Land managers, flood-relief teams and field researchers need to move heavy loads over mud, scree and shallow water where a truck sinks and a driver is at risk. They want an eight-wheeled, battery-driven, unmanned amphibious carrier: a bare base with a flat deck, to which each user bolts a payload that also sends the driving commands. It must turn on the spot on firm ground, stop at a button or a remote signal, and roll free for towing when its drive has failed. It works in rain, silt and loose stone, and travels on a plant trailer.

The maker is a small vehicle fabricator that cuts, welds and machines. It has no gear grinder, and the volume won't pay for press tools.

| Need | Target or limit |
|---|---|
| Yearly volume | 50 |
| Payload on land | 1,290 kg |
| Payload afloat, calm water | 150 kg |
| Slope, climbing and parked, with the land payload | 30 degrees |
| Top speed | at least 25 km/h |
| Work on one charge, at 6 kW average | at least 6 h |
| Supply; peak traction power | 48 V; 47.7 kW |
| Flat deck | at least 2.5 x 1.5 m |
| Overall length, width, height | at most 3.5 x 2.0 x 1.1 m |
| Mass without payload, with battery | at most 1,800 kg |
| Ground clearance, unladen | at least 175 mm |
| Towing, both ends | 2 inch (50.8 mm) square bar, 5/8 inch pin |
| Factory cost | about €60,000 |

## Design

### What the load and the slope ask for

I allow 1,431 kg for vehicle and battery, so the gross mass on land is 2,721 kg. On tyres of 381 mm radius, a 30 degree slope asks for 2,721 x 9.81 x sin 30 x 0.381 = 5.1 kN m at the wheels. Rolling resistance of 4% adds about 0.35 kN m.

The other load case is slip. At a friction of 0.8, one side holds 2,721 / 2 x 9.81 x 0.8 x 0.381 = 4.1 kN m. If two wheels carry that side, each takes 2.03 kN m.

### A deck over the tyres

A deck between the tyres would be 1,250 mm wide at most, short of the 1.5 m needed. So it goes over them. The end tyres reach 784 mm and the deck's edge starts at 805 mm. That gives a deck of about 2,890 x 1,714 mm with clipped corners, and puts the battery, motors and electrics in the hull below.

### Turning eight wheels that don't steer

Steered wheels lose on width. A tyre 762 mm across and 262 mm wide, turned by 25 degrees, reaches about 130 mm further out, which makes the vehicle 2.04 m wide. It would also strike the hull. The wheels therefore stay straight and the vehicle skids round.

With all eight wheels loaded equally, friction resists a turn with 0.8 x 26.7 kN x 0.80 m = 17 kN m. I raise the end axles by 22 mm, so that on a hard floor the middle four carry nearly everything. Resistance falls to 0.8 x 26.7 x 0.40 = 8.5 kN m. The tyres are the only suspension.

### One gearbox and three motors

Eight wheel motors would each need a reducer for 2 kN m and a controller of their own; the cost aim rules them out. One motor a side is simpler, but 143 N m of peak torque through the same gears gives 1,370 N m at an output, where slip asks for 1,800.

So two 24 kW motors share one input shaft. A 23-tooth pinion turns a 55-tooth gear on a common sun shaft, and a planetary set on each side drives one output at 4:1. A third motor turns the two ring gears opposite ways. Held still, it makes the vehicle run straight; turning, it moves power from one side to the other.

A chain of 12 to 27 teeth follows, for 21.5:1 in all. At 4,800 rpm that is 223 rpm at the wheels, or 32 km/h. Peak torque is 286 x 21.5 x 0.9 = 5.5 kN m.

The steering motor's 340 N m makes 1,330 N m at each output, in opposite directions. Over a track of 1,512 mm that is 11.9 kN m of turning moment before losses, enough for the hard floor.

The main gear, sun, planets and pinions are hobbed from 16MnCr5 and case hardened. Their flanks stay unground in this shop, though the first stage runs at 23 m/s. Both halves of the case are the same A356 sand casting, so one pattern serves.

### Chains to the axles

Shafts and bevel boxes would add a gearbox at every axle. Chains need sprockets and tensioners, in three planes a side. The final chain pulls 1,800 / 0.0613 = 29 kN and breaks at 140 kN. Lighter chains with 19-tooth sprockets link the axles: 2.03 kN m is 26 kN, against 90 kN. On the second and third axles all sprockets are welded together, so the torque for other wheels bypasses the axle. Separate sprockets would leave it 4.1 kN m to carry between two of them when a side's grip falls on its front or rear two wheels. That is about 620 MPa of shear at the spline's root, past the yield of 42CrMo4, and a break on a slope would cut both wheels off from the brakes. Welded, they leave the axle its own wheel's 2.03 kN m, about 310 MPa. The welds are 6 mm deep and see about 150 MPa at 4.1 kN m. C45 cracks when it is welded cold, so the sprockets are preheated to about 250 °C and cool slowly afterwards.

Each 42CrMo4 axle runs in two taper roller bearings in a cast housing and a flanged ball bearing inboard. Its neck is 32 mm across, where 2.03 kN m makes 316 MPa of shear. The chain's pull bends it too; both together, and fatigue, must be worked out before release. Sprung acetal shoes tension the large chains, and slack runs ride on UHMW-PE strips.

Rims are spun from 3 mm sheet. Their discs are flat 10 mm plate, because a pressed dish needs a press tool.

### A tub that keeps water out and a frame that takes the load

A welded metal hull would need metres of watertight seam. One HDPE sheet, drawn into a hollow tool to a wall of 6.4 mm, has none, and 50 a year can pay for that tool. The sides lean 1.2 degrees, and the parts that meet them lean too. An HDPE skid plate takes the stones.

Plastic creeps under bolts, so each housing bolt passes through a steel sleeve that carries the clamping force to the frame. The rubber beside it is squeezed from 4 to 3.2 mm. The belly is 254 mm up, but the final sprockets hang lower, so wells drop to 200 mm around the chains.

Two S355 frames, laser cut, folded, sawn and welded, are joined by ten posts. A third of the payload, spread along one 70 x 70 x 3 deck beam over 1,048 mm between posts, makes 34 MPa. The deck panels are 5 mm aluminium on foam.

### Current, heat and stopping

Six bought 7 kWh modules give 42 kWh and up to 1,500 A. Full power with a turn takes about 1,350 A, so each pole has two 240 mm² cables. The traction motors' cables pass beside the gearbox; those to the switches and sockets at the rear run over it, under the deck. Four fans move about 600 m³/h, which removes 4 kW at a 20 K rise; full power is for minutes only. Bilge hoses leave through the deck frame's long beams.

The stop loop makes the motors brake at once. Four seconds later the contactor opens and spring brakes close.

### Building and mending it

The coated lower frame goes into the tub. Axle units, set on the bench, are pushed in from outside through their sprockets. Bearing plates, the gearbox with its traction motors, half shafts, chains and the steering motor follow, then battery and electrics, the deck frame, wheels and panels. An axle unit comes out the same way once its wheel and housing bolts are off and the set screws on its axle are loosened; on the second axle these lie under the electrics tray. Drawing one bolt from each half shaft lets the vehicle roll free. The brakes then no longer hold it, so four wheel chocks come with each vehicle and are kept with the tow bar. They are set on the downhill side of the middle wheels before the first bolt is drawn and left there until the tow bar is pinned at both ends. On 30 degrees a chock must meet the tyre more than 381 x (1 - cos 30) = 51 mm up, so they are at least 100 mm high.

### Check against the brief

- **Payload on land: missed.** The pieces add up to about 1,606 kg, not 1,431. Within 2,721 kg that leaves 1,115 kg. The gross mass must rise to 2,896 kg, with middle tyres rated for at least 2,896 / 4 = 724 kg each instead of 710, or more if weighing finds one axle heavier, and axles and chains worked out for 6% more.
- **Payload afloat: to be tested.** I estimate 208 kg at a displacement of 1,814 kg, with water 170 mm below the louvres. The land payload would flood the hull.
- **Climbing 30 degrees: missed with the full payload**, at about 28 degrees. At 2,721 kg the 5.5 kN m barely covers 30 degrees with rolling resistance, so that is to be tested. At 2,896 kg it takes 5.8, so the output sprockets must have 11 teeth instead of 12: 286 x 23.5 x 0.9 = 6.0 kN m, at 29 km/h. The final chain's 52 pitches then have 21 mm of slack instead of 7, so the place and travel of its tensioner have to be worked out anew. With only 0.2 kN m to spare, that climb is to be tested too.
- **Parking at 30 degrees: met.** Two brakes hold 320 x 21.5 = 6.9 kN m; the full payload asks for 5.4.
- **Speed: met**, 32 km/h, or 29 with 11-tooth output sprockets. **Work: met with a new battery**, 42 / 6 = 7 h, or 6.3 h with a tenth kept in reserve. Ageing by more than 5% takes the latter below 6 h, so the buyer must say how long it has to last.
- **Supply and power: met**, 48 V and 2 x 24 kW.
- **Deck: met**, 2.89 x 1.71 m. **Size: met**, about 3,174 x 1,775 x 970 mm.
- **Mass: met by estimate**, 1,606 kg, to be weighed. **Clearance: to be tested.** It is about 200 mm on round tyres, which may flatten by no more than 24 mm under the empty vehicle.
- **Towing: met in size**, with two receivers at each end, 52 mm inside and drilled 16.5 mm. Their strength, and that of the rings and lugs for lashing on a trailer, isn't shown and has to be worked out.
- **Rolling free: missed at some shaft angles.** A bolt whose head faces the traction motor has 156 - 100 - 32 - 11 = 13 mm to come out, and is 78 mm long under its head. The brakes need a hand release, so that the shafts can be turned.
- **Stopping: to be tested.** Rear button and remote stop share one loop. If the motors don't brake, the spring brakes take 2,896 / 2 x 8.9² = 115 kJ of their 120 on the flat; downhill is to be worked out.
- **Rain, silt and loose stone: to be tested.**
- **Turning on the spot: to be tested.** Grippy ground that loads all eight wheels can stop it: at 2,896 kg it asks for 18 kN m, not 11.9, so the steering drive must be stronger if it has to turn there.
- **Volume: to be tested** on the first lot. **Cost: not costed**, which release waits for. Chains, shared motors, folded steel and one pattern for both case halves serve it.

Weak spots remain. If a side's grip falls on its front two wheels, the middle chain sees 53 kN; a torque limit is to be set by test. Unground gears may be noisy and wear early, so the first stage needs an endurance run or grinding outside. The seam dams have only 0.3 mm of room under the gutters, so some will need hand fitting.

The model that follows doesn't have the tyres, output sprockets and final chain tensioners for the full payload yet. They hold up its release for that payload. Its brakes don't have their hand release yet either, which holds up any release. The wheel chocks are bought and aren't in its list of pieces, so they are ordered separately.

design.py (build123d, millimetres) builds the pieces and their assembly, and ends with product, the parts list, where each made piece names the folder of its shop programs. Its other words: bodies: what moves as one, the first standing still; joins: how the copies of a body hold; joints: a tree, each at 0 in the pose drawn; flexible: thin and springy; stops: copies that meet at the end of a range; loops: pins that close a linkage; couples: gears, screws, belts and cables; rolls: how it runs on the floor; springs: their two ends; cables: drawn only; order: each copy with the way it comes from, and how far; show: about six seconds of the product at work; set: formed after fitting; along: threaded on before the wire is fixed; carries: the load of its use; yearly: how many are made in a year; spec: the ratings, loads, sizes and flows of such a product; drives: what moves each axis; tools: tool points with their payload. Part 1 of 5:

FILE: design.py
"""Eight-wheeled electric amphibious carrier. x runs across it, y along it, z up."""

import functools
import math
from copy import deepcopy

from build123d import *


# ---------------------------------------------------------------- deck
DECK_X, DECK_Y = 860, 1448  # half width and half length over the band
CLIP_X, CLIP_Y = 205, 228  # clipped corners
BAND_LOW, BAND_H = 805, 152
BAND_TOP, BAND_MID = BAND_LOW + BAND_H, BAND_LOW + BAND_H / 2
BAND_T, BAND_FLANGE, END_T, END_FLANGE = 3, 40, 4, 45
WELD_PLAY = 0.2  # a tube in its cut-out
BAND_JOINT = 495  # where the three lengths of a side band meet
BAND_HOLE, HOLE_ROW, SIDE_PITCH, END_PITCH = 12, 51, 302, 256
CORNER_GAP, CORNER_SCREW = 1.5, 118  # web set back from the corner; screws from the plate's middle
WINDOW, WINDOW_SCREWS, BLANK, BLANK_T = (60, 64), (72, 76), (92, 96), 5
SIDE_WINDOW, END_WINDOW, PANEL_HOLE = 55, 221, 22.5
CONTROL_X, CONTROL_Z = 450, 903  # key switch and charge socket in the rear band
SEAM_Y, SEAM_GAP, SEAM_SCREW = 457, 50, 55
GUTTER_DEEP, GUTTER_FLOOR, GUTTER_HALF, GUTTER_T, DAM_T = 10, 48, 70, 3, 6
DRAIN_SLOT = (76, 4)
PANEL_T, PANEL_INSET, SCREW_INSET = 5, 3, 23
FOAM_T, GASKET_T, PANEL_FOAM, PANEL_GAP, SEAM_FOAM = 4, 3, 6, 4.5, 2  # closed-cell EPDM foam, squeezed by a quarter
DECK_TOP = BAND_TOP + PANEL_GAP + PANEL_T
NUT_HOLE, NUT_HEAD, NUT_L = 9, 10.5, 15  # closed-end rivet nuts M6
SIDE_SCREWS, END_SCREWS, SEAM_SCREWS = (604, 906, 1195), (128, 384, 633), (250, 720)
PAYLOAD_X, BEAM_Y, PAYLOAD_HOLE, BOSS_D, BOSS_L = 560, (-770, 0, 770), 25, 30, 30
LONG_X, LONG_FLANGE = 625, 55  # long deck beams
BEAM, SEAM_BEAM, TUBE_WALL = (70, 70), (80, 60), 3  # cross beams
BEAM_LOW = BAND_TOP - BEAM[1]
END_BEAM, END_BEAM_WALL, END_BEAM_Y = (60, 60), 4, 1190  # on posts over the end axles: the lower frame hangs from them when the rings lift it
FITTING_Z, FITTING_T = 868, 25  # rings, lugs and upper receiver
RING_X, RING_OD, RING_ID, RING_EDGE, RING_OUT, RING_FOOT, RING_BASE = 530, 124, 84, 4, 77, 108, (41, 120, 4)
SHELF_DEEP, SHELF_T, RIB_T, RECEIVER_CAP = 180, 6, 8, 3  # behind the end band, for the pull on receiver, lugs and rings
LUG_X, LUG_H, LUG_OUT, LUG_HOLE = 345, 36, 44, 20
RECEIVER, RECEIVER_WALL, RECEIVER_L, RECEIVER_OUT = 60, 4, 120, 80  # takes a 2 inch (50.8) hitch bar
HITCH_PIN, HITCH_PIN_IN = 16.5, 30  # for the 5/8 inch hitch pin
HITCH_Z, HITCH_PLATE, HITCH_T, HITCH_BOLTS, HITCH_RIB = 363, (150, 76), 4, (104, 32), 70

# ---------------------------------------------------------------- hull
WALL_X, SIDE_DRAFT, END_RAKE = 551, 1.2, 4.5  # skid plate's outside at the middle axles
HULL_Y, KEEL_Z, BELLY_Z, BELLY_X, WELL_X, HULL_R = 1340, 200, 254, 235, 325, 45
SKID_T, SKID_WALL, TUB_T, SKID_TOP = 5, 4.55, 6.4, 703  # the skid plate's room round the tub, and its wall
SKID_R, SKID_PLAY = 39, 0.5  # the skid plate stands clear of the tub's corners and floor, so that its walls lie flat
HULL_GASKET, SEAT_Z, SKID_GAP = 4, 3.2 - SKID_T, 3  # housings and lower receivers stand in windows of the skid plate, on rubber that seals on the tub
BOLT_SLEEVE = (13, 24, SEAT_Z + SKID_T + TUB_T)  # steel round each of their bolts, through rubber and tub: it takes the clamping force
POCKET_Y, POCKET_Z, POCKET_W, POCKET_SLOPE = 1327, 416, 240, 35  # recess for the lower receiver
TUB_STEP = (445, 520)  # behind the skid plate the tub's end is set back
RIM_LOW, RIM_X, RIM_Y, RIM_R = BAND_LOW - GASKET_T - TUB_T, 660, 1445, 30  # the tub's flange
RIM_SIDE_X, RIM_SIDE_SCREWS, RIM_END_Y, RIM_END_SCREWS = 598, (200, 600, 950, 1300), 1424, (150, 450)
RIVET_Z, RIVET_PITCH, RIVET_D = 680, 205, 4.8
DRAIN_X, DRAIN_Z, DRAIN_WINDOW, DRAIN_D = 402, 260, (90, 58, 6), 25

# ---------------------------------------------------------------- wheels; z of an axle unit runs outward from the hull's side
AXLE_PITCH, TYRE_R, END_RISE = 798, 381, 22  # the end axles stand higher, which eases turning
END_AXLE = AXLE_PITCH / 2 + math.sqrt(AXLE_PITCH ** 2 - END_RISE ** 2)
AXLES = [(-END_AXLE, TYRE_R + END_RISE), (-AXLE_PITCH / 2, TYRE_R), (AXLE_PITCH / 2, TYRE_R), (END_AXLE, TYRE_R + END_RISE)]
WHEEL_MID, HUB_BACK, HUB_FACE, HUB_END, WHEEL_TURN = 205, 178, 192, 212, 45
HUB_D, HUB_PILOT, HUB_BORE, STUD_CIRCLE, STUD_SEAT, STUD_HOLE = 144, 60, 50, 114.3, 12.7, 13.5  # 5 x 114.3 wheel
HUB_BEVEL = 7  # weld grooves on both sides of the hub
RIM_T, DISC_T, DISC_D, BEAD_R, BEAD_GRIP, LUGS = 3, 10, 284, 177.4, 2.7, 26  # 14 inch bead seat; the bead is stretched over it
RIM_HALF, SEAT_TAPER, SEAT_FROM = 82.55, 5, 64  # 14 x 6.5 J rim with a safety hump inside each bead seat
RIM_FLANGE = RIM_HALF + RIM_T
BARREL = [(150, RIM_T, 8), (152, 38, 8), (175.8, 55.5, 8), (BEAD_R - RIM_T - (RIM_HALF - SEAT_FROM) * math.tan(math.radians(SEAT_TAPER)), SEAT_FROM, 8),
          (BEAD_R - RIM_T + RIM_T * math.tan(math.radians(SEAT_TAPER)), RIM_FLANGE, 8), (191, RIM_FLANGE, 6), (196, RIM_FLANGE + 9)]
RIM_HOLE, VENT_R, VENT, VALVE_R, VALVE_D = 274, 117, (68, 34), 163, 11.5
HOUSING_SIDE, HOUSING_BOLTS, HOUSING_FLANGE, HOUSING_L, HOUSING_R = 160, 118, 22, 173, (44, 40)  # flange
HOUSING_BACK, HOUSING_CORE, AXLE_HOLE, SPOT_FACE, SPOT_DEEP = -3.5, 58, 62, 26, 1.5
TAPER_D, TAPER_OD, TAPER_W, CUP_SEATS = 40, 68, 19, (42, 138)  # 32008
SEAL_LAND, SHOULDER_R, SHOULDER_RING, NUT_AT, NUT_W = 52, 3, 4, -5, 9  # the locknut stands clear of the housing, for a hook spanner
SPLINE_M, SPLINE_Z, OUTPUT_SPLINE_Z, NECK_R, NECK_FLANK, STEP_R = 1.5, 24, 30, 4, 5, 2
SPLINE_ANGLE = 25
SPLINE_OD = 38  # the axle's spline is topped, so that the locknut's thread, 38.4 in its core, passes over it
STACK_X, STACK, TEETH_IN, STACK_GAP = 353, 51, 14, 4  # three places for sprockets on each axle
CHAIN_X = [STACK_X + k * STACK + TEETH_IN for k in range(3)]
AXLE_END, SPLINE_END, THREAD_FROM, THREAD_TO = -248, -46, -16, -1

# ---------------------------------------------------------------- lower frame
RAIL_T, RAIL_FLANGE = 4, 30
OUTER_RAIL_Z, OUTER_RAIL_L = (290, 494), 2556
INNER_RAIL_X, INNER_RAIL_Z, INNER_RAIL_L = 300.5, (310, 462), 2624
CROSS, CROSS_WALL, CROSS_Z, CROSS_Y = 40, 5, 365, (-989, -607, -191, 191, 770, 989)
CROSS_TOP = CROSS_Z + CROSS / 2
NUT_PLATE, NUT_PLATE_T, END_PLATE_H = (146, 182), 12, 110
FLOOR_RIB_T, FLOOR_RIB_TOP, FLOOR_GAP, CHAIN_WINDOW, LIMBER_R = 5, 405, 0.5, ((338, 262), (497, 366)), 10  # the ribs back the tub's floor and hold the outer rails upright
FLOOR_RIB_Y = [y + FLOOR_RIB_T / 2 for y in (CROSS_Y[3] + CROSS / 2, -CROSS_Y[1] - CROSS / 2 - FLOOR_RIB_T, CROSS_Y[5] + CROSS / 2)]  # and as many toward the front
LINER_T, LINER_HOLE, GUARD, GUARD_T = 3, 76, (62, 24), 3  # the liners close the outer rail to a box round each axle
POST, POST_X, CAP, CAP_T, CAP_SCREWS = (30, 50), 524, (84, 60), 10, (0, -44)
PLATE_T, PLATE_BOLTS, PLATE_BOLT_Z, PLATE_Y, PLATE_LOW = 10, (540, 635, 730, 825, 890), 426, (515, 915), 395  # bearing plates
PLATE_X = INNER_RAIL_X - PLATE_T

# ---------------------------------------------------------------- chains: pitch, roller, inner width, inner and outer plate, plate height, pin
HEAVY = (31.75, 19.05, 18.9, 4.8, 4.8, 30.2, 9.54)  # ISO 606 100H
BIG = (25.4, 15.88, 15.75, 4, 4, 24.1, 7.94)  # ISO 606 80H
FINE = (19.05, 12.07, 11.68, 1.95, 1.8, 16.13, 5.72)  # ISO 606 12B-1
LINK_TEETH, FINAL_TEETH, OUTPUT_TEETH, STEER_TEETH, SPROCKET_HUB, OUTPUT_HUB = 19, 27, 12, (15, 25), 62, 76
SPROCKET_BEVEL = 6  # weld groove between the sprockets of one axle
ARM_L, ARM_ANGLE, ARM_R, ARM_T, ARM_IN, ARM_LIFT = 180, 30, 11, 3, 29.5, 25  # tensioner; a chain under load lifts it by 22 degrees at most
SHOE_R, SHOE_TOP, PIVOT_D, PIVOT_OUT, PIVOT_DOWN, CHEEK_T, CHEEK_IN = 20, 15.8, 12, 12, 2.5, 4, 25
HEEL, SPRING_R, SPRING_WIRE, SPRING_HOOK = 17, 10.5, 3, 60
PIVOT_L, PIVOT_HEAD, PIVOT_CROSS, PIVOT_WASHER = 75, (20, 4), (3.2, 68.3), (13, 20, 2)  # clevis pin: its cross hole, and how far that is from the head
STUB_AT, STUB_TURN, STUB_L = (745, 522), 16, 100  # carries the final chain's tensioner
SLIDER, SLIDER_R, SLIDER_SCREW = (150, 60, 10), 4, 15  # wear strips across each chain well: a slack run rides on them, clear of the frame and the tub's floor
SLIDER_X, SLIDER_Y, SLIDER_Z = CHAIN_X[1], CROSS_Y[4], (252, 390)  # on the cross tube under the final chains, and at each floor rib's sill and top
LARGE_WASHER = (6.4, 18, 1.6)  # ISO 7093, under screws that clamp plastic

# ---------------------------------------------------------------- steering gearbox; its z runs across the vehicle, its x to the rear
GEARBOX_Y, GEARBOX_Z = 865, 580
MODULE, PINION_TEETH, MAIN_TEETH, WHEEL_TEETH, STEER_PINION_TEETH = 4, 23, 55, 60, 17
SET_MODULE, SUN_TEETH, RING_TEETH, BACKLASH = 3, 18, 54, 0.15  # the planets are as large as the sun
INPUT_AT = MODULE * (PINION_TEETH + MAIN_TEETH) / 2
STEER_APART = MODULE * STEER_PINION_TEETH / 2
STEER_AT = -math.sqrt((MODULE * (WHEEL_TEETH + STEER_PINION_TEETH) / 2) ** 2 - STEER_APART ** 2)
PLANET_AT, PLANET_Z, PLANET_PIN, PLANET_BORE = SET_MODULE * SUN_TEETH, (24.6, 54.6), 20, 26
MAIN_HALF, MAIN_BORE, CARRIER_D, CARRIER_Z, CAGE_Z, CAGE_T, PILOT_D, PILOT_BORE, PILOT_END = 14, 50, 148, (55.7, 71), 15.5, 8, 25, 32, 76
CAGE_BORE, THRUST_T, THRUST_PLAY, CIRCLIP = 77, 1, 0.05, (57, 2.15, 2)  # DIN 471 60 x 2: groove, its width, ring
BORE_CIRCLIP = (88.5, 3.15, 3)  # DIN 472 85 x 3: groove, its width, ring
RING_GEAR_D, RING_PINS, RING_PIN_D, RING_PIN_L, WHEEL_Z, WHEEL_SEAT = 214, 96, 12, 50, (74, 104), 79
B6209, NJ206, B22210, TIGHT = (45, 85, 19), (30, 62, 16), (50, 90, 28), 0.015  # shafts are m5 under their bearings; the 6209 and NJ206 are tight at both rings, and so have more clearance than normal
JOURNAL_45, JOURNAL_30, JOURNAL_40, JOURNAL_50 = B6209[0] + TIGHT, NJ206[0] + TIGHT, TAPER_D + TIGHT, B22210[0] + TIGHT
GRIP = 0.03  # seats of outer rings, needle cups and pins are N7, this much under size
END_FLOAT = 0.3  # at each shoulder of the input shaft and the steering pinions, so that the case doesn't clamp their bearings
SLIDE_30, SLIDE_40, STUB_D = NJ206[0] - 0.02, TAPER_D - 0.02, TAPER_D - 0.06  # g6 under flange bearings, motors, brake discs and the cone that the locknut sets; the carrier in the half shaft
CASE_IN, CASE_WALL, CASE_PAD, CASE_NOSE, CASE_FLANGE, CASE_RIM, CASE_DRAFT = 107, 10, 135, 158, 14, 26, 1.5
CASE_ROOMS = [(INPUT_AT, 0, 100), (0, 0, 131), (STEER_AT, STEER_APART, 46), (STEER_AT, -STEER_APART, 46), (0, 0, 131)]
CASE_BOLT_AT, NOSE_R, STEER_BOSS_R, OIL_PLUG = [(0, 25), (0, 72), (1, 80), (1, 109), (2, 115), (2, 160)], 53, 44, (60, 95)
CASE_JACK_AT, LEAD_IN = [(0, 48), (3, -138)], 0.8
CASE_LUG_X, CASE_LUG_Y, CASE_LUG_R, EAR_T = [y - GEARBOX_Y for y in CROSS_Y[-2:]], 170, 18, 8
CASE_SEAT, LUG_SPOT, SCREW_SPOT, PLUG_BOSS_R, PLUG_BOSS_H = CASE_FLANGE - SPOT_DEEP, 44, 18, 16, 4  # spot faces for ears, screws and plug
PLUG_SEAT = CASE_IN + CASE_WALL + PLUG_BOSS_H - SPOT_DEEP
FITTED_BOLT = (12, 60, 13, 37.5)  # DIN 609: thread, length, shank, its length
FITTED_HOLE = FITTED_BOLT[2] + 0.1
EAR_IN, EAR_R, EAR_END_LOW, EAR_LOW = CASE_SEAT + 0.2, 16, 330, 275  # the ears' lower edge at the floor ribs, and under the front lug
MOTOR_CIRCLE, MOTOR_SPIGOT, MOTOR_D, MOTOR_L, INPUT_END, INPUT_KEY_AT = 165, 130, 200, 200, 207, 171  # IEC FF165 flange
MOTOR_FLANGE, MOTOR_TAP = 14, (19, 24)  # M10: thread and blind hole
MOTOR_TAIL_D, BRAKE_FLANGE, MOTOR_END = 124, 16, 275  # the encoder's housing stands beside the final chain, the brake beyond it
BRAKE_D, BRAKE_L, BRAKE_CIRCLE, BRAKE_BORE, BRAKE_KEY_AT, BRAKE_STUB = 165, 86, 145, 30, 24, 47
STUB_END, SOCKET_Z, SOCKET_D, UNCOUPLER_Z, UNCOUPLER_D = 222, (164, 236), 64, 195, 16
BLOCK, BLOCK_R, BLOCK_AHEAD, BLOCK_BOLTS, BLOCK_HOLE, ABUTMENT, ABUTMENT_R = (116, 164, 36), 20, 5, (68, 128), 78, 58, 1  # housing of the half shaft's roller bearing
BLOCK_FLOAT = 2  # the gearbox locates the half shaft; its bearing floats so far each way in the block, which stands on the welded frame
ROLLER_AT, BLOCK_DEEP = INNER_RAIL_X + BLOCK_FLOAT, B22210[2] + 2 * BLOCK_FLOAT
SPLINE_SHORT, END_WASHER = 2, (13, 62, 8)  # the shaft ends short of the hub, so that the washer clamps sprocket, spacer and bearing
FINE_X, FINE_C, FINE_ANGLE, STEER_END = 262, 207.4, 150, 341  # steering chain: plane, centres, direction
STANDOFF_L, STANDOFF_R, MOTOR_PLATE_T, GEARHEAD_CIRCLE, GEARHEAD_SPIGOT, CHAIN_SET = 64, 105, 8, 115, 80, 4
KEY, LONG_KEY = (8, 7, 40), 63  # DIN 6885

# ---------------------------------------------------------------- electrics
MODULE_SIZE, MODULE_Y, MODULE_EAR, POLE_X, MODULE_PLUGS = (490, 245, 245), [-1055 + 255 * k for k in range(6)], 257, 80, (60, 210)
BATTERY_TRAY, BUS_BAR, TWIN = (568, 1540, 6), (60, 10), 15  # two main cables lie side by side on each pole
TRAY_Z, TRAY_Y, TRAY_T, TRAY_SIDE = 700, (-1130, 110), 6, 55
BOARD, BOARD_T, BOARD_AT, BOARD_UP = (200, 90), 1.6, (90, -780), 10
BOARD_HOLES = [(x, y) for x in (-95, 95) for y in (-40, 40)] + [(28, -20), (28, 14)]
CABLE_SLOT, CABLE_SLOT_AT = (100, 36), (70, -905)
FAN_Y, FAN_UP, FAN, FAN_T, FAN_SCREWS = (616, 924), 3, 120, 38, 105  # in the long beams: air comes in at the four front louvres, and fans drive it out of the four rear ones
CONTROLLER_X, CONTROLLER_Y, CONTROLLER, SINK_H, MAIN_X, SUPPLY_X = 364, -37, (232, 275, 130), 40, 380, -200
MAIN_POSTS = [(x + u, 71, 26) for x in (-MAIN_X, MAIN_X) for u in (-TWIN, TWIN)]
CONTROLLER_FRONT = [(0, 111, 20), (0, 70, 20), (-55, 90, 10), (55, 90, 10)]
# Units on the tray: size, place, and the places of their posts on the front and on the rear face as (x, height, diameter). Main posts face each other 200 apart or more, for two lugs.
UNITS = {
    "Main fuse": ((860, 60, 92), [(0, -1090)], MAIN_POSTS, MAIN_POSTS + [(SUPPLY_X - 30, 45, 8), (SUPPLY_X + 30, 45, 8), (300, 71, 14)]),
    "Main contactor": ((100, 100, 110), [(-MAIN_X, -755)], [(-TWIN, 71, 26), (TWIN, 71, 26)], [(-TWIN, 71, 26), (TWIN, 71, 26), (35, 25, 8)]),
    "Distribution block": ((860, 50, 132), [(0, -440)], MAIN_POSTS,
                           [(x, z, d) for x in (-CONTROLLER_X, 0, CONTROLLER_X) for _, z, d in CONTROLLER_FRONT[:2]] + [(s * x, 111, 6) for s in (-1, 1) for x in (200, 220)]),
    "Traction controller": (CONTROLLER, [(-CONTROLLER_X, CONTROLLER_Y), (CONTROLLER_X, CONTROLLER_Y)], CONTROLLER_FRONT, [(-40, 66, 20), (0, 66, 20), (40, 66, 20), (-96, 100, 12), (96, 100, 12)]),
    "Steering controller": (CONTROLLER, [(0, CONTROLLER_Y)], CONTROLLER_FRONT, [(-40, 66, 20), (0, 66, 20), (40, 66, 20), (-96, 100, 12), (96, 100, 12)]),
    "DC converter": ((130, 130, 85), [(SUPPLY_X, -930)], [(-30, 45, 8), (30, 45, 8)], [(-30, 45, 8), (30, 45, 8)]),
    "Auxiliary battery": ((180, 77, 165), [(SUPPLY_X, -750)], [(-30, 45, 8), (30, 45, 8), (-30, 120, 8), (30, 120, 8)], []),
    "Safety relay": ((45, 100, 110), [(BOARD_AT[0] + 62, -975)], [], [(0, 30, 10)]),
}
UNIT_FOOT, POST_L = 10, 12
PUMP_X, PUMP_Z, PUMP_D, HOSE_Y = 366, 222, 56, 139

MIN = (Align.CENTER, Align.CENTER, Align.MIN)
MAX = (Align.CENTER, Align.CENTER, Align.MAX)


# ---------------------------------------------------------------- outlines
def tan(angle):
    return math.tan(math.radians(angle))


def polar(r, angle, x=0, y=0):
    return x + r * math.cos(math.radians(angle)), y + r * math.sin(math.radians(angle))


def both(values):
    return [s * v for v in values for s in (-1, 1)]


def corners(points, inset=0):
    """Each corner (x, y[, size]) of a loop as one point, a chamfer's two (size < 0) or an arc's three; inset moves the loop to its left."""
    out = []
    for k, (x, y, *size) in enumerate(points):
        p = Vector(x, y)
        a, b = (p - Vector(*points[k - 1][:2])).normalized(), (Vector(*points[(k + 1) % len(points)][:2]) - p).normalized()
        turn, left = math.atan2(a.cross(b).Z, a.dot(b)), Vector(-(a + b).Y, (a + b).X).normalized()
        p += left * (inset / math.cos(turn / 2))
        if size and size[0] > 0:
            r = size[0] - math.copysign(1, turn) * inset
            reach = r * abs(math.tan(turn / 2))
            out.append([p - a * reach, p + left * math.copysign(r / math.cos(turn / 2) - r, turn), p + b * reach])
        else:
            out.append([p + a * size[0], p - b * size[0]] if size and size[0] else [p])
    return out


def face_of(runs):
    """The face inside a loop of points, lines (two points) and arcs (three)."""
    edges = []
    for run, following in zip(runs, runs[1:] + runs[:1]):
        if len(run) > 1:
            edges.append(Edge.make_three_point_arc(*run) if len(run) == 3 else Edge.make_line(*run))
        if (Vector(following[0]) - Vector(run[-1])).length > 1e-6:
            edges.append(Edge.make_line(run[-1], following[0]))
    face = Face(Wire(edges))
    return face if face.normal_at().Z > 0 else -face


def outline(points, inset=0):
    return face_of(corners(points, inset))


def mirrored(half):
    return half + [(-x, *rest) for x, *rest in reversed(half)]


def folded(path, t, r=None):
    """Section of a sheet: path is one of its faces, the metal lies to the right of it. r is the inside radius, unless a point names its own."""
    ways = [(Vector(*q[:2]) - Vector(*p[:2])).normalized() for p, q in zip(path, path[1:])]
    near, far = [], []
    for (x, y, *own), a, b in zip(path, ways[:1] + ways, ways + ways[-1:]):
        hand = math.copysign(1, a.cross(b).Z)
        radius = own[0] if own else (r or t) + t * (hand < 0)
        back = Vector(x, y) + Vector((a + b).Y, -(a + b).X) * (t / (1 + a.dot(b)))
        near.append((x, y, radius * (a is not b)))
        far.append((back.X, back.Y, (radius + hand * t) * (a is not b)))
    return outline(near + far[::-1])


def tangents(circles):
    """For a line drawn anticlockwise round circles (x, y, r; r < 0 if it passes on the other side): the angles at which it meets and leaves each."""
    leave = [math.degrees(math.atan2(v - y, u - x) - math.acos((r - s) / math.hypot(u - x, v - y))) for (x, y, r), (u, v, s) in zip(circles, circles[1:] + circles[:1])]
    return [(a, a + ((b - a) % 360 if r > 0 else -((a - b) % 360))) for a, b, (_, _, r) in zip(leave[-1:] + leave, leave, circles)]


def around(circles, grow=0):
    return face_of([[polar(r + grow, t, x, y) for t in (a, (a + b) / 2, b)] for (x, y, r), (a, b) in zip(circles, tangents(circles))])


def toothed(module, teeth, backlash=BACKLASH, pressure=20, tip=1.0, root=1.25, rounded=0):
    """Involute teeth, one of them on +x."""
    pitch = module * teeth / 2
    base, low, high = pitch * math.cos(math.radians(pressure)), pitch - root * module, pitch + tip * module
    involute = lambda r: math.tan(math.acos(base / r)) - math.acos(base / r)
    half = lambda r: math.degrees((math.pi * module / 2 - backlash) / 2 / pitch + involute(pitch) - involute(max(r, base)))
    start, edge = max(low + rounded, base), half(low + rounded)
    flank, runs = (start, start + 0.4 * (high - start), high), []
    for k in range(teeth):
        at, step = 360 * k / teeth, 360 / teeth
        turn = math.degrees(rounded / low)
        foot = lambda s: [[polar(low + rounded * a, at + s * (edge + turn * b)) for a, b in ((1, 0), (0.29, 0.29), (0, 1))[::s]]] * bool(rounded)
        runs += [*foot(-1), [polar(r, at - half(r)) for r in flank], [polar(high, at + s * half(high)) for s in (-1, 0, 1)], [polar(r, at + half(r)) for r in reversed(flank)], *foot(1),
                 [polar(low, t) for t in (at + edge + turn, at + step / 2, at + step - edge - turn)]]
    return face_of(runs)


def spline_bore(teeth=SPLINE_Z):
    return toothed(SPLINE_M, teeth, -0.05, SPLINE_ANGLE, 1.1, 1.0)


def spline_sizes(teeth):
    """Diameters of the shaft's tips, of the neck that the hob runs out into, and of the hub's bore."""
    return SPLINE_M * (teeth + 2), SPLINE_M * (teeth - 2) - 1, SPLINE_M * (teeth - 2)


def cut_teeth(module, teeth, **form):
    """What the hob takes from a blank."""
    return Face(Wire.make_circle(module * (teeth / 2 + 2))) - toothed(module, teeth, tip=1.05, **form)


def box_tube(w, h, wall=TUBE_WALL):
    with BuildSketch(mode=Mode.PRIVATE) as section:
        RectangleRounded(w, h, 2 * wall)
        RectangleRounded(w - 2 * wall, h - 2 * wall, wall, mode=Mode.SUBTRACT)
    return section.sketch


def channel(height, flange, t):
    """Web on x = 0, flanges toward +x."""
    return folded([(flange, -height / 2), (0, -height / 2), (0, height / 2), (flange, height / 2)], t)


def sleeve(inside, outside, low, high, edge=0.5):
    return [(inside / 2, low, -edge), (outside / 2, low, -edge), (outside / 2, high, -edge), (inside / 2, high, -edge)]


def turned(profile):
    """A piece that is only its section (r, z) turned about z."""
    with BuildPart() as piece:
        with BuildSketch(Plane.XZ):
            add(outline(profile))
        revolve(axis=Axis.Z)
    return piece.part


def inside_corners(part):
    """The sharp edges at which a piece is hollow."""
    beside = {}
    for face in part.faces():
        for edge in face.edges():
            beside.setdefault(edge, []).append(face.normal_at(edge.position_at(0.5)))
    return [edge for edge, (a, *b) in beside.items() if b and (a - b[0]).length > 0.3 and part.is_inside(edge.position_at(0.5) + (a - b[0]).normalized() * 0.3)]


# ---------------------------------------------------------------- places
def wall_x(z):
    return WALL_X + (z - TYRE_R) * tan(SIDE_DRAFT)


def end_y(z):
    return HULL_Y + (z - KEEL_Z) * tan(END_RAKE)


def across(side, x, y, z):
    """A place whose z points out of that side of the vehicle, and whose y is up."""
    return Plane((side * x, y, z), (0, side, 0), (side, 0, 0)).location


def on_axle(side, y, z):
    return across(side, wall_x(z), y, z)


HALF_TURNS = (Rot(0, 0, 0), Rot(0, 0, 180))
LEAN = Rot(SIDE_DRAFT, 0, 0)  # from upright to a drafted wall
POCKET = Plane.XZ.offset(POCKET_Y).location * Pos(0, POCKET_Z) * LEAN  # the pocket's back; z points out of the front
HITCH = POCKET * Pos(0, HITCH_Z - POCKET_Z)
DRAINS = [POCKET * Pos(x, DRAIN_Z - POCKET_Z, -SKID_T) for x in both([DRAIN_X])]
RIVETS = [Plane.XZ.offset(end_y(RIVET_Z)).location * Pos(k * RIVET_PITCH, RIVET_Z) * Rot(END_RAKE, 0, 0) for k in range(-2, 3)]
RIM_SCREWS = [(x, y) for x in both([RIM_SIDE_X]) for y in both(RIM_SIDE_SCREWS)] + [(x, y) for x in both(RIM_END_SCREWS) for y in both([RIM_END_Y])]
STUDS = [polar(STUD_CIRCLE / 2, 72 * k) for k in range(5)]


def grid(w, h):
    return [(x, y) for x in both([w / 2]) for y in both([h / 2])]


# ---------------------------------------------------------------- hull
def hull_section(inset, radius=HULL_R, drop=0):
    return outline(mirrored([(BELLY_X, BELLY_Z - drop, 60), (WELL_X, KEEL_Z - drop, 70), (wall_x(KEEL_Z - drop), KEEL_Z - drop, radius + 5), (wall_x(DECK_TOP), DECK_TOP)]), inset)


@functools.cache
def hull(inset, top, radius, drop=0, set_back=False):
    """The hull's body, so far under the skid plate's outside."""
    back = lambda z: POCKET_Y + (z - POCKET_Z) * tan(SIDE_DRAFT)
    low = [(back(0), 0), (back(TUB_STEP[0]), TUB_STEP[0], 80), (end_y(TUB_STEP[1]), TUB_STEP[1], 80)] if set_back else [(end_y(0), 0)]
    with BuildPart() as body:
        with BuildSketch(Plane.XZ):
            add(hull_section(inset, radius, drop))
        extrude(amount=DECK_Y, both=True)
        with BuildSketch(Plane.YZ):
            add(outline(mirrored(low + [(end_y(DECK_TOP), DECK_TOP)]), inset))
        extrude(amount=DECK_X, both=True, mode=Mode.INTERSECT)
        split(bisect_by=Plane.XY.offset(top), keep=Keep.BOTTOM)
        sides = [e for f in body.faces() if abs(f.normal_at().Y) < 0.1 and f.center().Z < top - 1 for e in f.edges()]
        fillet([e for f in body.faces() if abs(f.normal_at().Y) > 0.8 for e in f.edges() if e in sides], radius - inset)
    return body.part


@functools.cache
def skid_form(inset):
    shift = inset * tan(45 - POCKET_SLOPE / 2)
    with BuildPart() as pocket:
        with BuildSketch(Plane(POCKET).offset(-inset)):
            with Locations((0, -POCKET_W / 2)):
                RectangleRounded(POCKET_W + 2 * shift, POCKET_W + 2 * shift, 18 + shift)
        extrude(amount=50, taper=-POCKET_SLOPE)
        fillet(pocket.faces().sort_by(Axis.Y)[-1].edges(), 14 + inset)
    with BuildPart() as body:
        add(hull(inset, RIM_LOW, SKID_R, SKID_PLAY))
        add(pocket.part, mode=Mode.SUBTRACT)
        fillet(body.edges(Select.NEW), 12 - inset)
    return body.part


@functools.cache
def tub_form(inset, flange, corner_r=HULL_R, rim_r=RIM_R):
    with BuildPart() as body:
        add(hull(inset, flange + 1, corner_r, set_back=True))
        with Locations((0, 0, flange)):
            Box(2 * DECK_X, 2 * DECK_Y + 100, 60, align=MIN)
        fillet([e for e in body.edges() if abs(e.center().Z - flange) < 0.01 and abs(e.center().X) < RIM_X and abs(e.center().Y) < RIM_Y], rim_r + inset)
    return body.part


HOUSING_SLEEVES = [Pos(x, y, y * tan(SIDE_DRAFT) - SKID_T - TUB_T) * LEAN for x, y in grid(HOUSING_BOLTS, HOUSING_BOLTS)]
HITCH_SLEEVES, SLEEVE_HOLE = [Pos(x, y, -SKID_T - TUB_T) for x, y in grid(*HITCH_BOLTS)], BOLT_SLEEVE[1] + 1


def hull_holes(axles):
    """Place and diameter of the holes that go through the tub beside these axles, and through its front end."""
    sides, outside = [on_axle(side, y, z) for side in (-1, 1) for y, z in axles], Pos(0, 0, SKID_T + TUB_T)
    return ([(at, AXLE_HOLE) for at in sides] + [(at * sleeve * outside, SLEEVE_HOLE) for at in sides for sleeve in HOUSING_SLEEVES]
            + [(HITCH * sleeve * outside, SLEEVE_HOLE) for sleeve in HITCH_SLEEVES] + [(at, 5) for at in RIVETS])


DRAIN_WINDOWS = [(x, DRAIN_Z - 4) for x in both([DRAIN_X])]
HITCH_WINDOW, HOUSING_WINDOW = (*(v + 2 * SKID_GAP for v in HITCH_PLATE), 6), (HOUSING_SIDE + 2 * SKID_GAP, HOUSING_SIDE + 2 * SKID_GAP, 16 + SKID_GAP)
TUB_HOLES = ([(turn * at, d) for turn in HALF_TURNS for at, d in hull_holes(AXLES[:2]) + [(at, DRAIN_D) for at in DRAINS]]
             + [(Pos(x, y, RIM_LOW + TUB_T), 8) for x, y in RIM_SCREWS])


def make_skid_plate():
    with BuildPart() as skid:
        add(skid_form(0))
        add(skid_form(SKID_WALL), mode=Mode.SUBTRACT)
        with Locations((0, -DECK_Y / 2 - 1, 0)):
            Box(2 * DECK_X, DECK_Y, SKID_TOP, align=MIN, mode=Mode.INTERSECT)  # two like halves
        with BuildSketch(Plane.XZ.offset(HULL_Y - HULL_R + 10)):
            with Locations(DRAIN_WINDOWS):
                RectangleRounded(*DRAIN_WINDOW)
            with Locations((0, HITCH_Z)):
                RectangleRounded(*HITCH_WINDOW)
        extrude(amount=2 * HULL_R, mode=Mode.SUBTRACT)
        with BuildSketch(Plane.YZ):
            with Locations(AXLES[:2]):
                RectangleRounded(*HOUSING_WINDOW)
        extrude(amount=DECK_X, both=True, mode=Mode.SUBTRACT)
        add([at * Solid.make_cylinder(2.5, 30, Plane.XY.offset(-15)) for at in RIVETS], mode=Mode.SUBTRACT)
    return skid.part


def make_tub():
    with BuildPart() as tub:
        add(tub_form(SKID_T, RIM_LOW))
        add(tub_form(SKID_T + TUB_T, RIM_LOW + TUB_T), mode=Mode.SUBTRACT)
        Box(2 * RIM_X, 2 * RIM_Y, BAND_TOP, align=MIN, mode=Mode.INTERSECT)
        add([at * Solid.make_cylinder(d / 2, 30, Plane.XY.offset(-15)) for at, d in TUB_HOLES], mode=Mode.SUBTRACT)
    return tub.part


def make_side_rim_gasket():
    with BuildPart() as strip:
        with BuildSketch():
            Rectangle(44, 2 * (DECK_Y - END_FLANGE))
            with Locations([(0, y) for y in both(RIM_SIDE_SCREWS)]):
                Circle(NUT_HEAD / 2 + 0.25, mode=Mode.SUBTRACT)
        extrude(amount=FOAM_T)
    return strip.part


def make_end_rim_gasket():
    with BuildPart() as strip:
        with BuildSketch():
            Rectangle(2 * LONG_X, 2 * (RIM_Y - RIM_END_Y))
            with Locations([(x, 0) for x in both(RIM_END_SCREWS)]):
                Circle(NUT_HEAD / 2 + 0.25, mode=Mode.SUBTRACT)
        extrude(amount=FOAM_T)
    return strip.part


def make_receiver():
    with BuildPart() as tube:
        extrude(box_tube(RECEIVER, RECEIVER, RECEIVER_WALL), RECEIVER_L)
        with Locations(Plane.YZ * Pos(0, RECEIVER_L - HITCH_PIN_IN)):
            Hole(HITCH_PIN / 2)
    return tube.part


def make_receiver_cap():  # closes an upper receiver toward the hull
    with BuildPart() as cap:
        with BuildSketch():
            RectangleRounded(RECEIVER - RECEIVER_WALL, RECEIVER - RECEIVER_WALL, 1.5 * RECEIVER_WALL)
        extrude(amount=-RECEIVER_CAP)
    return cap.part


def make_hitch_gasket():
    with BuildPart() as gasket:
        with BuildSketch():
            RectangleRounded(*HITCH_PLATE, 4)
            with Locations(grid(*HITCH_BOLTS)):
                Circle(SLEEVE_HOLE / 2, mode=Mode.SUBTRACT)
        extrude(amount=HULL_GASKET)
    return gasket.part


BOLT_SLEEVE_SECTION = sleeve(*BOLT_SLEEVE[:2], 0, BOLT_SLEEVE[2], 0.3)


def make_bolt_sleeve():
    return turned(BOLT_SLEEVE_SECTION)


def make_hitch_bracket():
    w, h = HITCH_PLATE
    with BuildPart() as bracket:
        with BuildSketch(Plane.ZY):
            add(channel(h, 48, HITCH_T))
        extrude(amount=w / 2, both=True)
        with BuildSketch(Plane.XZ):
            add(outline(mirrored([(w / 2, 0), (w / 2, 22), (RECEIVER / 2 + 5, 48)])))
        extrude(amount=h, both=True, mode=Mode.INTERSECT)
        with Locations(grid(*HITCH_BOLTS)):
            Hole(5.5)
    return bracket.part


# ---------------------------------------------------------------- deck; a band lies along its x, with y up and its outside on z = 0
CORNER_TURN, CORNER_L = math.degrees(math.atan2(CLIP_X, CLIP_Y)), math.hypot(CLIP_X, CLIP_Y)  # from the side band
SIDE_L, END_L = DECK_Y - CLIP_Y, DECK_X - CLIP_X


def band(t, flange, start, end, turns=(0, 0)):
    """A length of channel; where the band turns a corner its flanges are mitred."""
    with BuildPart() as piece:
        with BuildSketch(Plane((start + CORNER_GAP * bool(turns[0]), 0, 0), (0, 0, -1), (1, 0, 0))):
            add(channel(BAND_H, flange, t))
        extrude(amount=end - start - CORNER_GAP * sum(map(bool, turns)))
        for x, way, turn in ((start, 1, turns[0]), (end, -1, turns[1])):
            if turn:
                back = [x + way * (depth * tan(turn / 2) + 0.5) for depth in (2 * t + 1, flange + 1)]
                for y in both([BAND_H / 2 - t]):
                    with BuildSketch(Plane.XZ.offset(y)):
                        add(outline([(x, 1), (back[0], 1), (back[0], -2 * t - 1), (back[1], -flange - 1), (x, -flange - 1)]))
                    extrude(amount=t + 2, both=True, mode=Mode.SUBTRACT)
    return piece.part


def flange_holes(xs, inset, flanges=(1,)):
    return [Pos(x, s * BAND_H / 2, -inset) * Rot(-90 * s, 0, 0) for x in xs for s in flanges]


MIDDLE_NUTS, LONG_NUTS = flange_holes((-SIDE_PITCH, 0, SIDE_PITCH), SCREW_INSET), flange_holes(both(RIM_SIDE_SCREWS), LONG_X - RIM_SIDE_X, (-1,))
END_NUTS = flange_holes(both(END_SCREWS), SCREW_INSET) + flange_holes(both(RIM_END_SCREWS), DECK_Y - RIM_END_Y, (-1,))
END_HOLES = [((k - 2.5) * END_PITCH, y) for k in range(6) for y in both([HOLE_ROW])]
GUTTER_NUTS, GUTTER_RIVETS = [(x, y) for x in both(SEAM_SCREWS) for y in both([SEAM_SCREW])], (-PAYLOAD_X, 0, PAYLOAD_X)


def make_middle_band():
    notch = SEAM_Y - GUTTER_FLOOR / 2 - GUTTER_DEEP - 2
    with BuildPart() as piece:
        add(band(BAND_T, BAND_FLANGE, -BAND_JOINT, BAND_JOINT))
        with BuildSketch():
            with Locations([(k * SIDE_PITCH, y) for k in (-1, 0, 1) for y in both([HOLE_ROW])]):
                Circle(BAND_HOLE / 2)
            with Locations((SIDE_WINDOW, 0)):
                Rectangle(*WINDOW)
                with Locations(grid(*WINDOW_SCREWS)):
                    Circle(2.75)
            with Locations([(x, 0) for x in both([SEAM_Y - 8])]):
                Rectangle(*DRAIN_SLOT)
            for s in (-1, 1):
                floor = BAND_H / 2 - GUTTER_DEEP
                add(outline([(s * notch, BAND_H), (s * notch, floor + 3), (s * (notch + 3), floor), (s * DECK_Y, floor), (s * DECK_Y, BAND_H)]))
        extrude(amount=-BAND_FLANGE, mode=Mode.SUBTRACT)
        with Locations(MIDDLE_NUTS):
            Hole(NUT_HOLE / 2, 5)
    return piece.part


def make_side_band():
    with BuildPart() as piece:
        add(band(BAND_T, BAND_FLANGE, BAND_JOINT, SIDE_L, (0, CORNER_TURN)))
        with Locations([(k * SIDE_PITCH, y) for k in (2, 3, 4) for y in both([HOLE_ROW])]):
            Hole(BAND_HOLE / 2, 5)
        with Locations(flange_holes(SIDE_SCREWS, SCREW_INSET, (1, -1))):  # both flanges, so that it fits either way up
            Hole(NUT_HOLE / 2, 5)
    return piece.part


CONTROLS = [(x, CONTROL_Z - BAND_MID) for x in both([CONTROL_X])]


def make_end_band(rear=False):
    with BuildPart() as piece:
        add(band(END_T, END_FLANGE, -END_L, END_L, (90 - CORNER_TURN,) * 2))
        with BuildSketch():
            with Locations(END_HOLES):
                Circle(BAND_HOLE / 2)
            with Locations([(x, 0) for x in both([END_WINDOW])]):
                Rectangle(*WINDOW)
                with Locations(grid(*WINDOW_SCREWS)):
                    Circle(2.75)
            with Locations((0, FITTING_Z - BAND_MID)):
                RectangleRounded(RECEIVER + WELD_PLAY, RECEIVER + WELD_PLAY, 2 * RECEIVER_WALL)
            if rear:
                with Locations(CONTROLS):
                    Circle(PANEL_HOLE / 2)
        extrude(amount=-END_T, mode=Mode.SUBTRACT)
        with Locations(END_NUTS):
            Hole(NUT_HOLE / 2, 5)
    return piece.part


def make_end_shelf():  # lies behind the end band, which it makes a deep beam
    notches = [(0, RECEIVER + WELD_PLAY, RECEIVER_L + RECEIVER_CAP - RECEIVER_OUT - END_T)] + [(s * x, w, deep) for x, w, deep in ((END_WINDOW, BLANK[0] + 12, 70), (RING_X, RIB_T + WELD_PLAY, END_FLANGE - END_T)) for s in (-1, 1)]
    with BuildPart() as shelf:
        with BuildSketch():
            Rectangle(2 * (LONG_X - BAND_T) - WELD_PLAY, SHELF_DEEP, align=(Align.CENTER, Align.MIN))
            for x, w, deep in notches:
                with Locations((x, 0)):
                    Rectangle(w, 2 * deep, mode=Mode.SUBTRACT)
        extrude(amount=SHELF_T)
    return shelf.part


def make_ring_rib():  # fills the end band behind a lifting ring
    half, deep = BAND_H / 2 - END_T - WELD_PLAY / 2, END_FLANGE - END_T
    with BuildPart() as rib:
        with BuildSketch():
            add(outline([(0, -half, -5), (deep, -half), (deep, half), (0, half, -5)]))
        extrude(amount=RIB_T)
    return rib.part

def make_corner_plate():
    with BuildPart() as piece:
        add(band(BAND_T, BAND_FLANGE, -CORNER_L / 2, CORNER_L / 2, (CORNER_TURN, 90 - CORNER_TURN)))
        with Locations(grid(2 * CORNER_SCREW, 2 * HOLE_ROW)):
            Hole(3.3, 5)
    return piece.part


def make_corner_bracket():  # joins side and end band behind the corner plate
    a, b = -CORNER_L / 2 + BAND_T * tan(CORNER_TURN / 2), CORNER_L / 2 - (END_T - BAND_T * math.sin(math.radians(CORNER_TURN))) / math.cos(math.radians(CORNER_TURN))
    with BuildPart() as bracket:
        with BuildSketch(Plane.XZ):
            add(folded([polar(45, 180 + CORNER_TURN, a, -BAND_T), (a, -BAND_T), (b, -BAND_T), polar(22, CORNER_TURN - 90, b, -BAND_T)], BAND_T))
        extrude(amount=HOLE_ROW + 12, both=True)
        with BuildSketch():
            Rectangle(2 * CORNER_SCREW + 30, BAND_H)
            Rectangle(2 * CORNER_L, 2 * HOLE_ROW - 22)
        extrude(amount=-BAND_H, mode=Mode.INTERSECT)
        with Locations(grid(2 * CORNER_SCREW, 2 * HOLE_ROW)):
            Hole(3.5)
    return bracket.part


def make_long_beam():
    reach = DECK_Y - END_FLANGE
    with BuildPart() as beam:
        add(band(BAND_T, LONG_FLANGE, -reach, reach))
        with BuildSketch():
            ends = Rectangle(2 * (DECK_Y - END_T), BAND_H - 13)  # seal-welded into the end bands
            chamfer(ends.vertices(), 2)
        extrude(amount=-BAND_T)
        with BuildSketch():
            for xs, (w, _) in ((BEAM_Y, BEAM), (both([SEAM_Y]), SEAM_BEAM)):
                with Locations([(x, BEAM_LOW - BAND_MID) for x in xs]):
                    Rectangle(w + WELD_PLAY, BAND_H, align=(Align.CENTER, Align.MIN))
            with Locations([(x, -20) for x in both([HOSE_Y])]):
                Circle(12.5)  # bilge hose
            with Locations([(y, FAN_UP) for y in both(FAN_Y)]):
                Circle(FAN / 2 - 5)
                with Locations(grid(FAN_SCREWS, FAN_SCREWS)):
                    Circle(2.25)
        extrude(amount=-LONG_FLANGE, mode=Mode.SUBTRACT)
        with Locations(LONG_NUTS):
            Hole(NUT_HOLE / 2, 5)
    return beam.part


POST_SCREWS = both([POST_X + x for x in CAP_SCREWS])
BEAM_HOLES = [(POST_SCREWS, -1, 11), (POST_SCREWS, 1, 20), (both([PAYLOAD_X]), 1, BOSS_D)]  # places, lower or upper face, diameter


def make_deck_beam():
    with BuildPart() as beam:
        extrude(Plane.YZ * box_tube(*BEAM), LONG_X, both=True)
        for xs, z, d in BEAM_HOLES:
            with Locations([(x, 0, z * BEAM[1] / 2) for x in xs]):
                Hole(d / 2, 5)
    return beam.part


END_BEAM_HALF, END_BEAM_HOLES = LONG_X - BAND_T - WELD_PLAY / 2, BEAM_HOLES[:2]


def make_end_beam():  # butts between the long beams' webs
    with BuildPart() as beam:
        extrude(Plane.YZ * box_tube(*END_BEAM, END_BEAM_WALL), END_BEAM_HALF, both=True)
        for xs, z, d in END_BEAM_HOLES:
            with Locations([(x, 0, z * END_BEAM[1] / 2) for x in xs]):
                Hole(d / 2, END_BEAM_WALL + 2)
    return beam.part


def make_seam_beam():
    with BuildPart() as beam:
        extrude(Plane.YZ * box_tube(*SEAM_BEAM), DECK_X - BAND_T, both=True)
        with Locations([(x, 0, SEAM_BEAM[1] / 2) for x in GUTTER_RIVETS]):
            Hole(2.5, 5)
    return beam.part


def make_seam_dam():  # lapped behind the long beam's web, it closes the notch beside a gutter, which is bedded on it in sealant
    floor, wall, top, corner, lap = GUTTER_FLOOR / 2 + 0.7, SEAM_BEAM[0] / 2, GUTTER_DEEP - 0.3, 3.6, 20
    under_bend = GUTTER_DEEP - 2 * BAND_T
    with BuildPart() as dam:
        with BuildSketch():
            add(outline([(floor, 0), (wall - corner, 0), (wall, -corner), (wall, -lap), (wall + lap, -lap), (wall + lap, under_bend), (wall, under_bend), (wall, top), (floor + top, top)]))
        extrude(amount=DAM_T / 2, both=True)
    return dam.part


def make_gutter():
    floor, top = GUTTER_FLOOR / 2, GUTTER_FLOOR / 2 + GUTTER_DEEP
    with BuildPart() as gutter:
        with BuildSketch(Plane.YZ):
            add(folded(mirrored([(GUTTER_HALF, GUTTER_DEEP), (top, GUTTER_DEEP), (floor, 0)]), GUTTER_T))
        extrude(amount=DECK_X - PANEL_INSET, both=True)
        with Locations([(x, 0) for x in GUTTER_RIVETS]):
            Hole(2.5)
        with Locations(GUTTER_NUTS):
            Hole(NUT_HOLE / 2)
    return gutter.part


def make_seam_gasket():  # between a gutter's flange and the panel
    with BuildPart() as strip:
        with BuildSketch():
            Rectangle(2 * (DECK_X - PANEL_INSET), 2 * (GUTTER_HALF - SEAM_SCREW))
            with Locations([(x, 0) for x in both(SEAM_SCREWS)]):
                Circle(NUT_HEAD / 2 + 0.25, mode=Mode.SUBTRACT)
        extrude(amount=SEAM_FOAM)
    return strip.part


PAYLOAD_BOSS = sleeve(16, BOSS_D - WELD_PLAY, -BOSS_L, 0, 1)
SIDE_ROW = both([DECK_X - SCREW_INSET])
END_PANEL_SCREWS = ([(x, -y) for x in SIDE_ROW for y in SIDE_SCREWS] + [(x, SCREW_INSET - DECK_Y) for x in both(END_SCREWS)]
                    + [(x, -SEAM_Y - SEAM_SCREW) for x in both(SEAM_SCREWS)])
MIDDLE_PANEL_SCREWS = [(x, k * SIDE_PITCH) for x in SIDE_ROW for k in (-1, 0, 1)] + [(x, y) for x in both(SEAM_SCREWS) for y in both([SEAM_Y - SEAM_SCREW])]


def make_payload_boss():  # M16
    return turned(PAYLOAD_BOSS)


def panel_outline(end, short, inset=PANEL_INSET):
    """An end or the middle panel, ending so far short of the seam."""
    if end:
        return outline(mirrored([(END_L, -DECK_Y), (DECK_X, -SIDE_L), (DECK_X, inset - SEAM_Y - short)]), inset)
    return outline(mirrored([(DECK_X, short - SEAM_Y - inset), (DECK_X, SEAM_Y - short + inset)]), inset)


def make_panel(end):
    with BuildPart() as panel:
        extrude(panel_outline(end, SEAM_GAP / 2), PANEL_T)
        with Locations(END_PANEL_SCREWS if end else MIDDLE_PANEL_SCREWS):
            Hole(3.5)
        with Locations([(x, BEAM_Y[0] if end else BEAM_Y[1]) for x in both([PAYLOAD_X])]):
            Hole(PAYLOAD_HOLE / 2)
    return panel.part


def make_panel_gasket(end):  # lies on band, long beams and cross beam
    y = BEAM_Y[0] if end else BEAM_Y[1]
    with BuildPart() as gasket:
        with BuildSketch():
            add(panel_outline(end, GUTTER_HALF))
            add(panel_outline(end, 0, BAND_FLANGE), mode=Mode.SUBTRACT)
            with Locations([(x, 0) for x in both([LONG_X - LONG_FLANGE / 2])]):
                Rectangle(LONG_FLANGE, 2 * DECK_Y)
            with Locations((0, y)):
                Rectangle(2 * DECK_X, BEAM[0])
            add(panel_outline(end, GUTTER_HALF), mode=Mode.INTERSECT)
            with Locations(END_PANEL_SCREWS if end else MIDDLE_PANEL_SCREWS):
                Circle(NUT_HEAD / 2 + 0.25, mode=Mode.SUBTRACT)
            with Locations([(x, y) for x in both([PAYLOAD_X])]):
                Circle(BOSS_D / 2 + 1, mode=Mode.SUBTRACT)
        extrude(amount=PANEL_FOAM)
    return gasket.part


def make_window_plate(hole=0):
    with BuildPart() as plate:
        with BuildSketch():
            RectangleRounded(*BLANK, 12)
        extrude(amount=BLANK_T)
        with Locations(grid(*WINDOW_SCREWS)):
            Hole(2.5)
        if hole:
            Hole(hole / 2)  # 22 mm panel hole for stop button and payload socket
    return plate.part


def make_ring_base():
    with BuildPart() as plate:
        with BuildSketch():
            RectangleRounded(*RING_BASE[:2], 8)
        extrude(amount=RING_BASE[2])
    return plate.part


def make_lifting_ring():
    foot = RING_BASE[2] - RING_OUT
    with BuildPart() as ring:
        with BuildSketch():
            Circle(RING_OD / 2)
            add(outline([(foot, -RING_FOOT / 2), polar(RING_OD / 2, -96), polar(RING_OD / 2, 96), (foot, RING_FOOT / 2)]))
            Circle(RING_ID / 2, mode=Mode.SUBTRACT)
        extrude(amount=FITTING_T)
        chamfer([e for e in ring.edges().filter_by(GeomType.CIRCLE) if abs(e.radius - RING_ID / 2) < 0.1], RING_EDGE)
    return ring.part


def make_tow_lug():
    with BuildPart() as lug:
        with BuildSketch():
            Circle(LUG_H / 2)
            Rectangle(LUG_OUT, LUG_H, align=(Align.MAX, Align.CENTER))
        extrude(amount=FITTING_T)
        Hole(LUG_HOLE / 2)
    return lug.part


# ---------------------------------------------------------------- lower frame
WEB_IN = SKID_T + TUB_T + RAIL_T  # from the hull's outside to the inside of the outer rail's web
FLANGE_UNITS = {"UCFL206": (30, 148, 80, 117, 14, 31, 40.2, 44.5), "UCFLX06": (30, 156, 95, 130, 14, 34, 44.4, 47)}  # shaft, length, width, bolts, flange, hub, height, inner ring
RAIL_MID, RAIL_INSIDE, RAIL_R = sum(OUTER_RAIL_Z) / 2, OUTER_RAIL_Z[1] - OUTER_RAIL_Z[0] - 2 * RAIL_T, 6


def make_outer_rail():
    low, high = [(wall_x(z) - SKID_T - TUB_T, z) for z in OUTER_RAIL_Z]
    with BuildPart() as rail:
        with BuildSketch(Plane.XZ):
            add(folded([(high[0] - RAIL_FLANGE, high[1]), high, low, (low[0] - RAIL_FLANGE, low[1])], RAIL_T, RAIL_R))
        extrude(amount=OUTER_RAIL_L / 2, both=True)
        for y, z in AXLES:
            with BuildSketch(Plane(on_axle(1, y, z) * Pos(0, 0, 2 - WEB_IN) * LEAN)):
                Circle(AXLE_HOLE / 2 + 2)
                with Locations(grid(HOUSING_BOLTS, HOUSING_BOLTS)):
                    Circle(7)
        extrude(amount=RAIL_T, both=True, mode=Mode.SUBTRACT)
    return rail.part


def make_inner_rail():
    low, high = INNER_RAIL_Z
    with BuildPart() as rail:
        with BuildSketch(Plane.XZ):
            add(folded([(INNER_RAIL_X + RAIL_FLANGE + 6, low), (INNER_RAIL_X, low), (INNER_RAIL_X, high), (INNER_RAIL_X + RAIL_FLANGE + 6, high)], RAIL_T, RAIL_R))
        extrude(amount=INNER_RAIL_L / 2, both=True)
        with BuildSketch(Plane.YZ.offset(INNER_RAIL_X)):
            with Locations(AXLES):
                Circle(23)
                with Locations([(x, 0) for x in both([FLANGE_UNITS["UCFLX06"][3] / 2])]):
                    Circle(7.75)
            with Locations([(y, PLATE_BOLT_Z) for y in both(PLATE_BOLTS)]):
                Circle(7.75)
            with Locations([(y, CROSS_Z) for y in sorted(set(both(CROSS_Y)))]):  # the same at both ends, so that one piece serves both sides
                RectangleRounded(CROSS + WELD_PLAY, CROSS + WELD_PLAY, 2 * CROSS_WALL)
        extrude(amount=RAIL_T, mode=Mode.SUBTRACT)
    return rail.part


CROSS_HALF = wall_x(CROSS_Z) - WEB_IN - 0.1
PUMP_SCREWS = both([PUMP_X - 12, PUMP_X + 12])
SLIDER_SCREWS = both([SLIDER_X + x for x in both([SLIDER_SCREW])])


def make_cross_tube(pumps=False, sliders=False):
    with BuildPart() as tube:
        extrude(Plane.YZ * box_tube(CROSS, CROSS, CROSS_WALL), WALL_X, both=True)
        with BuildSketch(Plane.XZ):
            add(outline(mirrored([(CROSS_HALF + z * tan(SIDE_DRAFT), z) for z in both([CROSS])])))
        extrude(amount=CROSS, both=True, mode=Mode.INTERSECT)
        if pumps:
            with Locations([Plane.XZ.offset(CROSS / 2) * Pos(x, 0) for x in PUMP_SCREWS]):
                Hole(2.5, CROSS_WALL + 2)
        if sliders:
            with Locations([(x, 0, CROSS / 2) for x in SLIDER_SCREWS]):
                Hole(3, CROSS_WALL + 2)
    return tube.part


def make_floor_rib():
    """Slides on over the inner rails; its legs fill the outer rails. The lower runs of the chains pass through its windows."""
    (left, low), (right, high), play = *CHAIN_WINDOW, WELD_PLAY
    web, tip = lambda z: wall_x(z) - WEB_IN - play, lambda z: wall_x(z) - SKID_T - TUB_T - RAIL_FLANGE - play
    under, foot, head = OUTER_RAIL_Z[0] - play, OUTER_RAIL_Z[0] + RAIL_T + play, OUTER_RAIL_Z[1] - RAIL_T - play
    x, z, flange = INNER_RAIL_X + RAIL_T + play, INNER_RAIL_Z[0] + RAIL_T + play, INNER_RAIL_Z[0]
    with BuildPart() as rib:
        with BuildSketch():
            add(outline(mirrored([(WALL_X, 0), (WALL_X, under), (tip(foot), under), (tip(foot), foot), (web(foot), foot, -RAIL_R), (web(head), head, -RAIL_R), (tip(head), head),
                                  (right, FLOOR_RIB_TOP, 20), (x, FLOOR_RIB_TOP), (x, z, -RAIL_R), (left, z), (left, high, 12), (right, high, 12), (right, low, 12), (left, low, 12),
                                  (left, flange), (INNER_RAIL_X - play, flange), (INNER_RAIL_X - play, CROSS_TOP)])))
            add(hull_section(SKID_T + TUB_T + FLOOR_GAP), mode=Mode.INTERSECT)
            with Locations([(x, KEEL_Z + SKID_T + TUB_T + FLOOR_GAP) for x in both([CHAIN_X[0], CHAIN_X[2]])]):
                Circle(LIMBER_R, mode=Mode.SUBTRACT)  # lets bilge water through to the pumps
            with Locations([(x, 308) for x in both([60, 180])]):
                SlotOverall(90, 50, mode=Mode.SUBTRACT)
        extrude(amount=FLOOR_RIB_T / 2, both=True)
        with Locations([(x, z) for x in SLIDER_SCREWS for z in SLIDER_Z]):
            Hole(3)
    return rib.part


RIB_BAY = FLOOR_RIB_Y[1] - FLOOR_RIB_Y[0] - FLOOR_RIB_T - WELD_PLAY
LINER_DEEP = RAIL_FLANGE - RAIL_T - 0.5


def make_rail_liner(end=False):
    """About its axle; the end one is folded round to close the rail."""
    rib = (FLOOR_RIB_Y[2] - END_AXLE if end else FLOOR_RIB_Y[0] - AXLE_PITCH / 2) + (FLOOR_RIB_T + WELD_PLAY) / 2
    far, half = OUTER_RAIL_L / 2 - END_AXLE if end else rib + RIB_BAY, (RAIL_INSIDE - (3 if end else 1) * WELD_PLAY) / 2
    with BuildPart() as liner:
        with BuildSketch(Plane.XZ):
            add(folded([(far, LINER_DEEP - WELD_PLAY)] * end + [(far, 0), (rib, 0)], LINER_T))
        extrude(amount=half, both=True)
        if end:
            chamfer(liner.edges().filter_by(Axis.X).group_by(Axis.Z)[-1], RAIL_R + 1)  # the rail drains here
        Hole(LINER_HOLE / 2)
    return liner.part


def make_chain_guard():  # keeps the floor off a final sprocket when a stone pushes it up
    w, high = GUARD
    with BuildPart() as guard:
        with BuildSketch(Plane.XZ):
            add(folded([(w / 2, high), (w / 2, 0), (-w / 2, 0), (-w / 2, high)], GUARD_T))
        extrude(amount=RIB_BAY / 2, both=True)
    return guard.part


NUT_PLATE_UP = (RAIL_MID - TYRE_R) / math.cos(math.radians(SIDE_DRAFT))
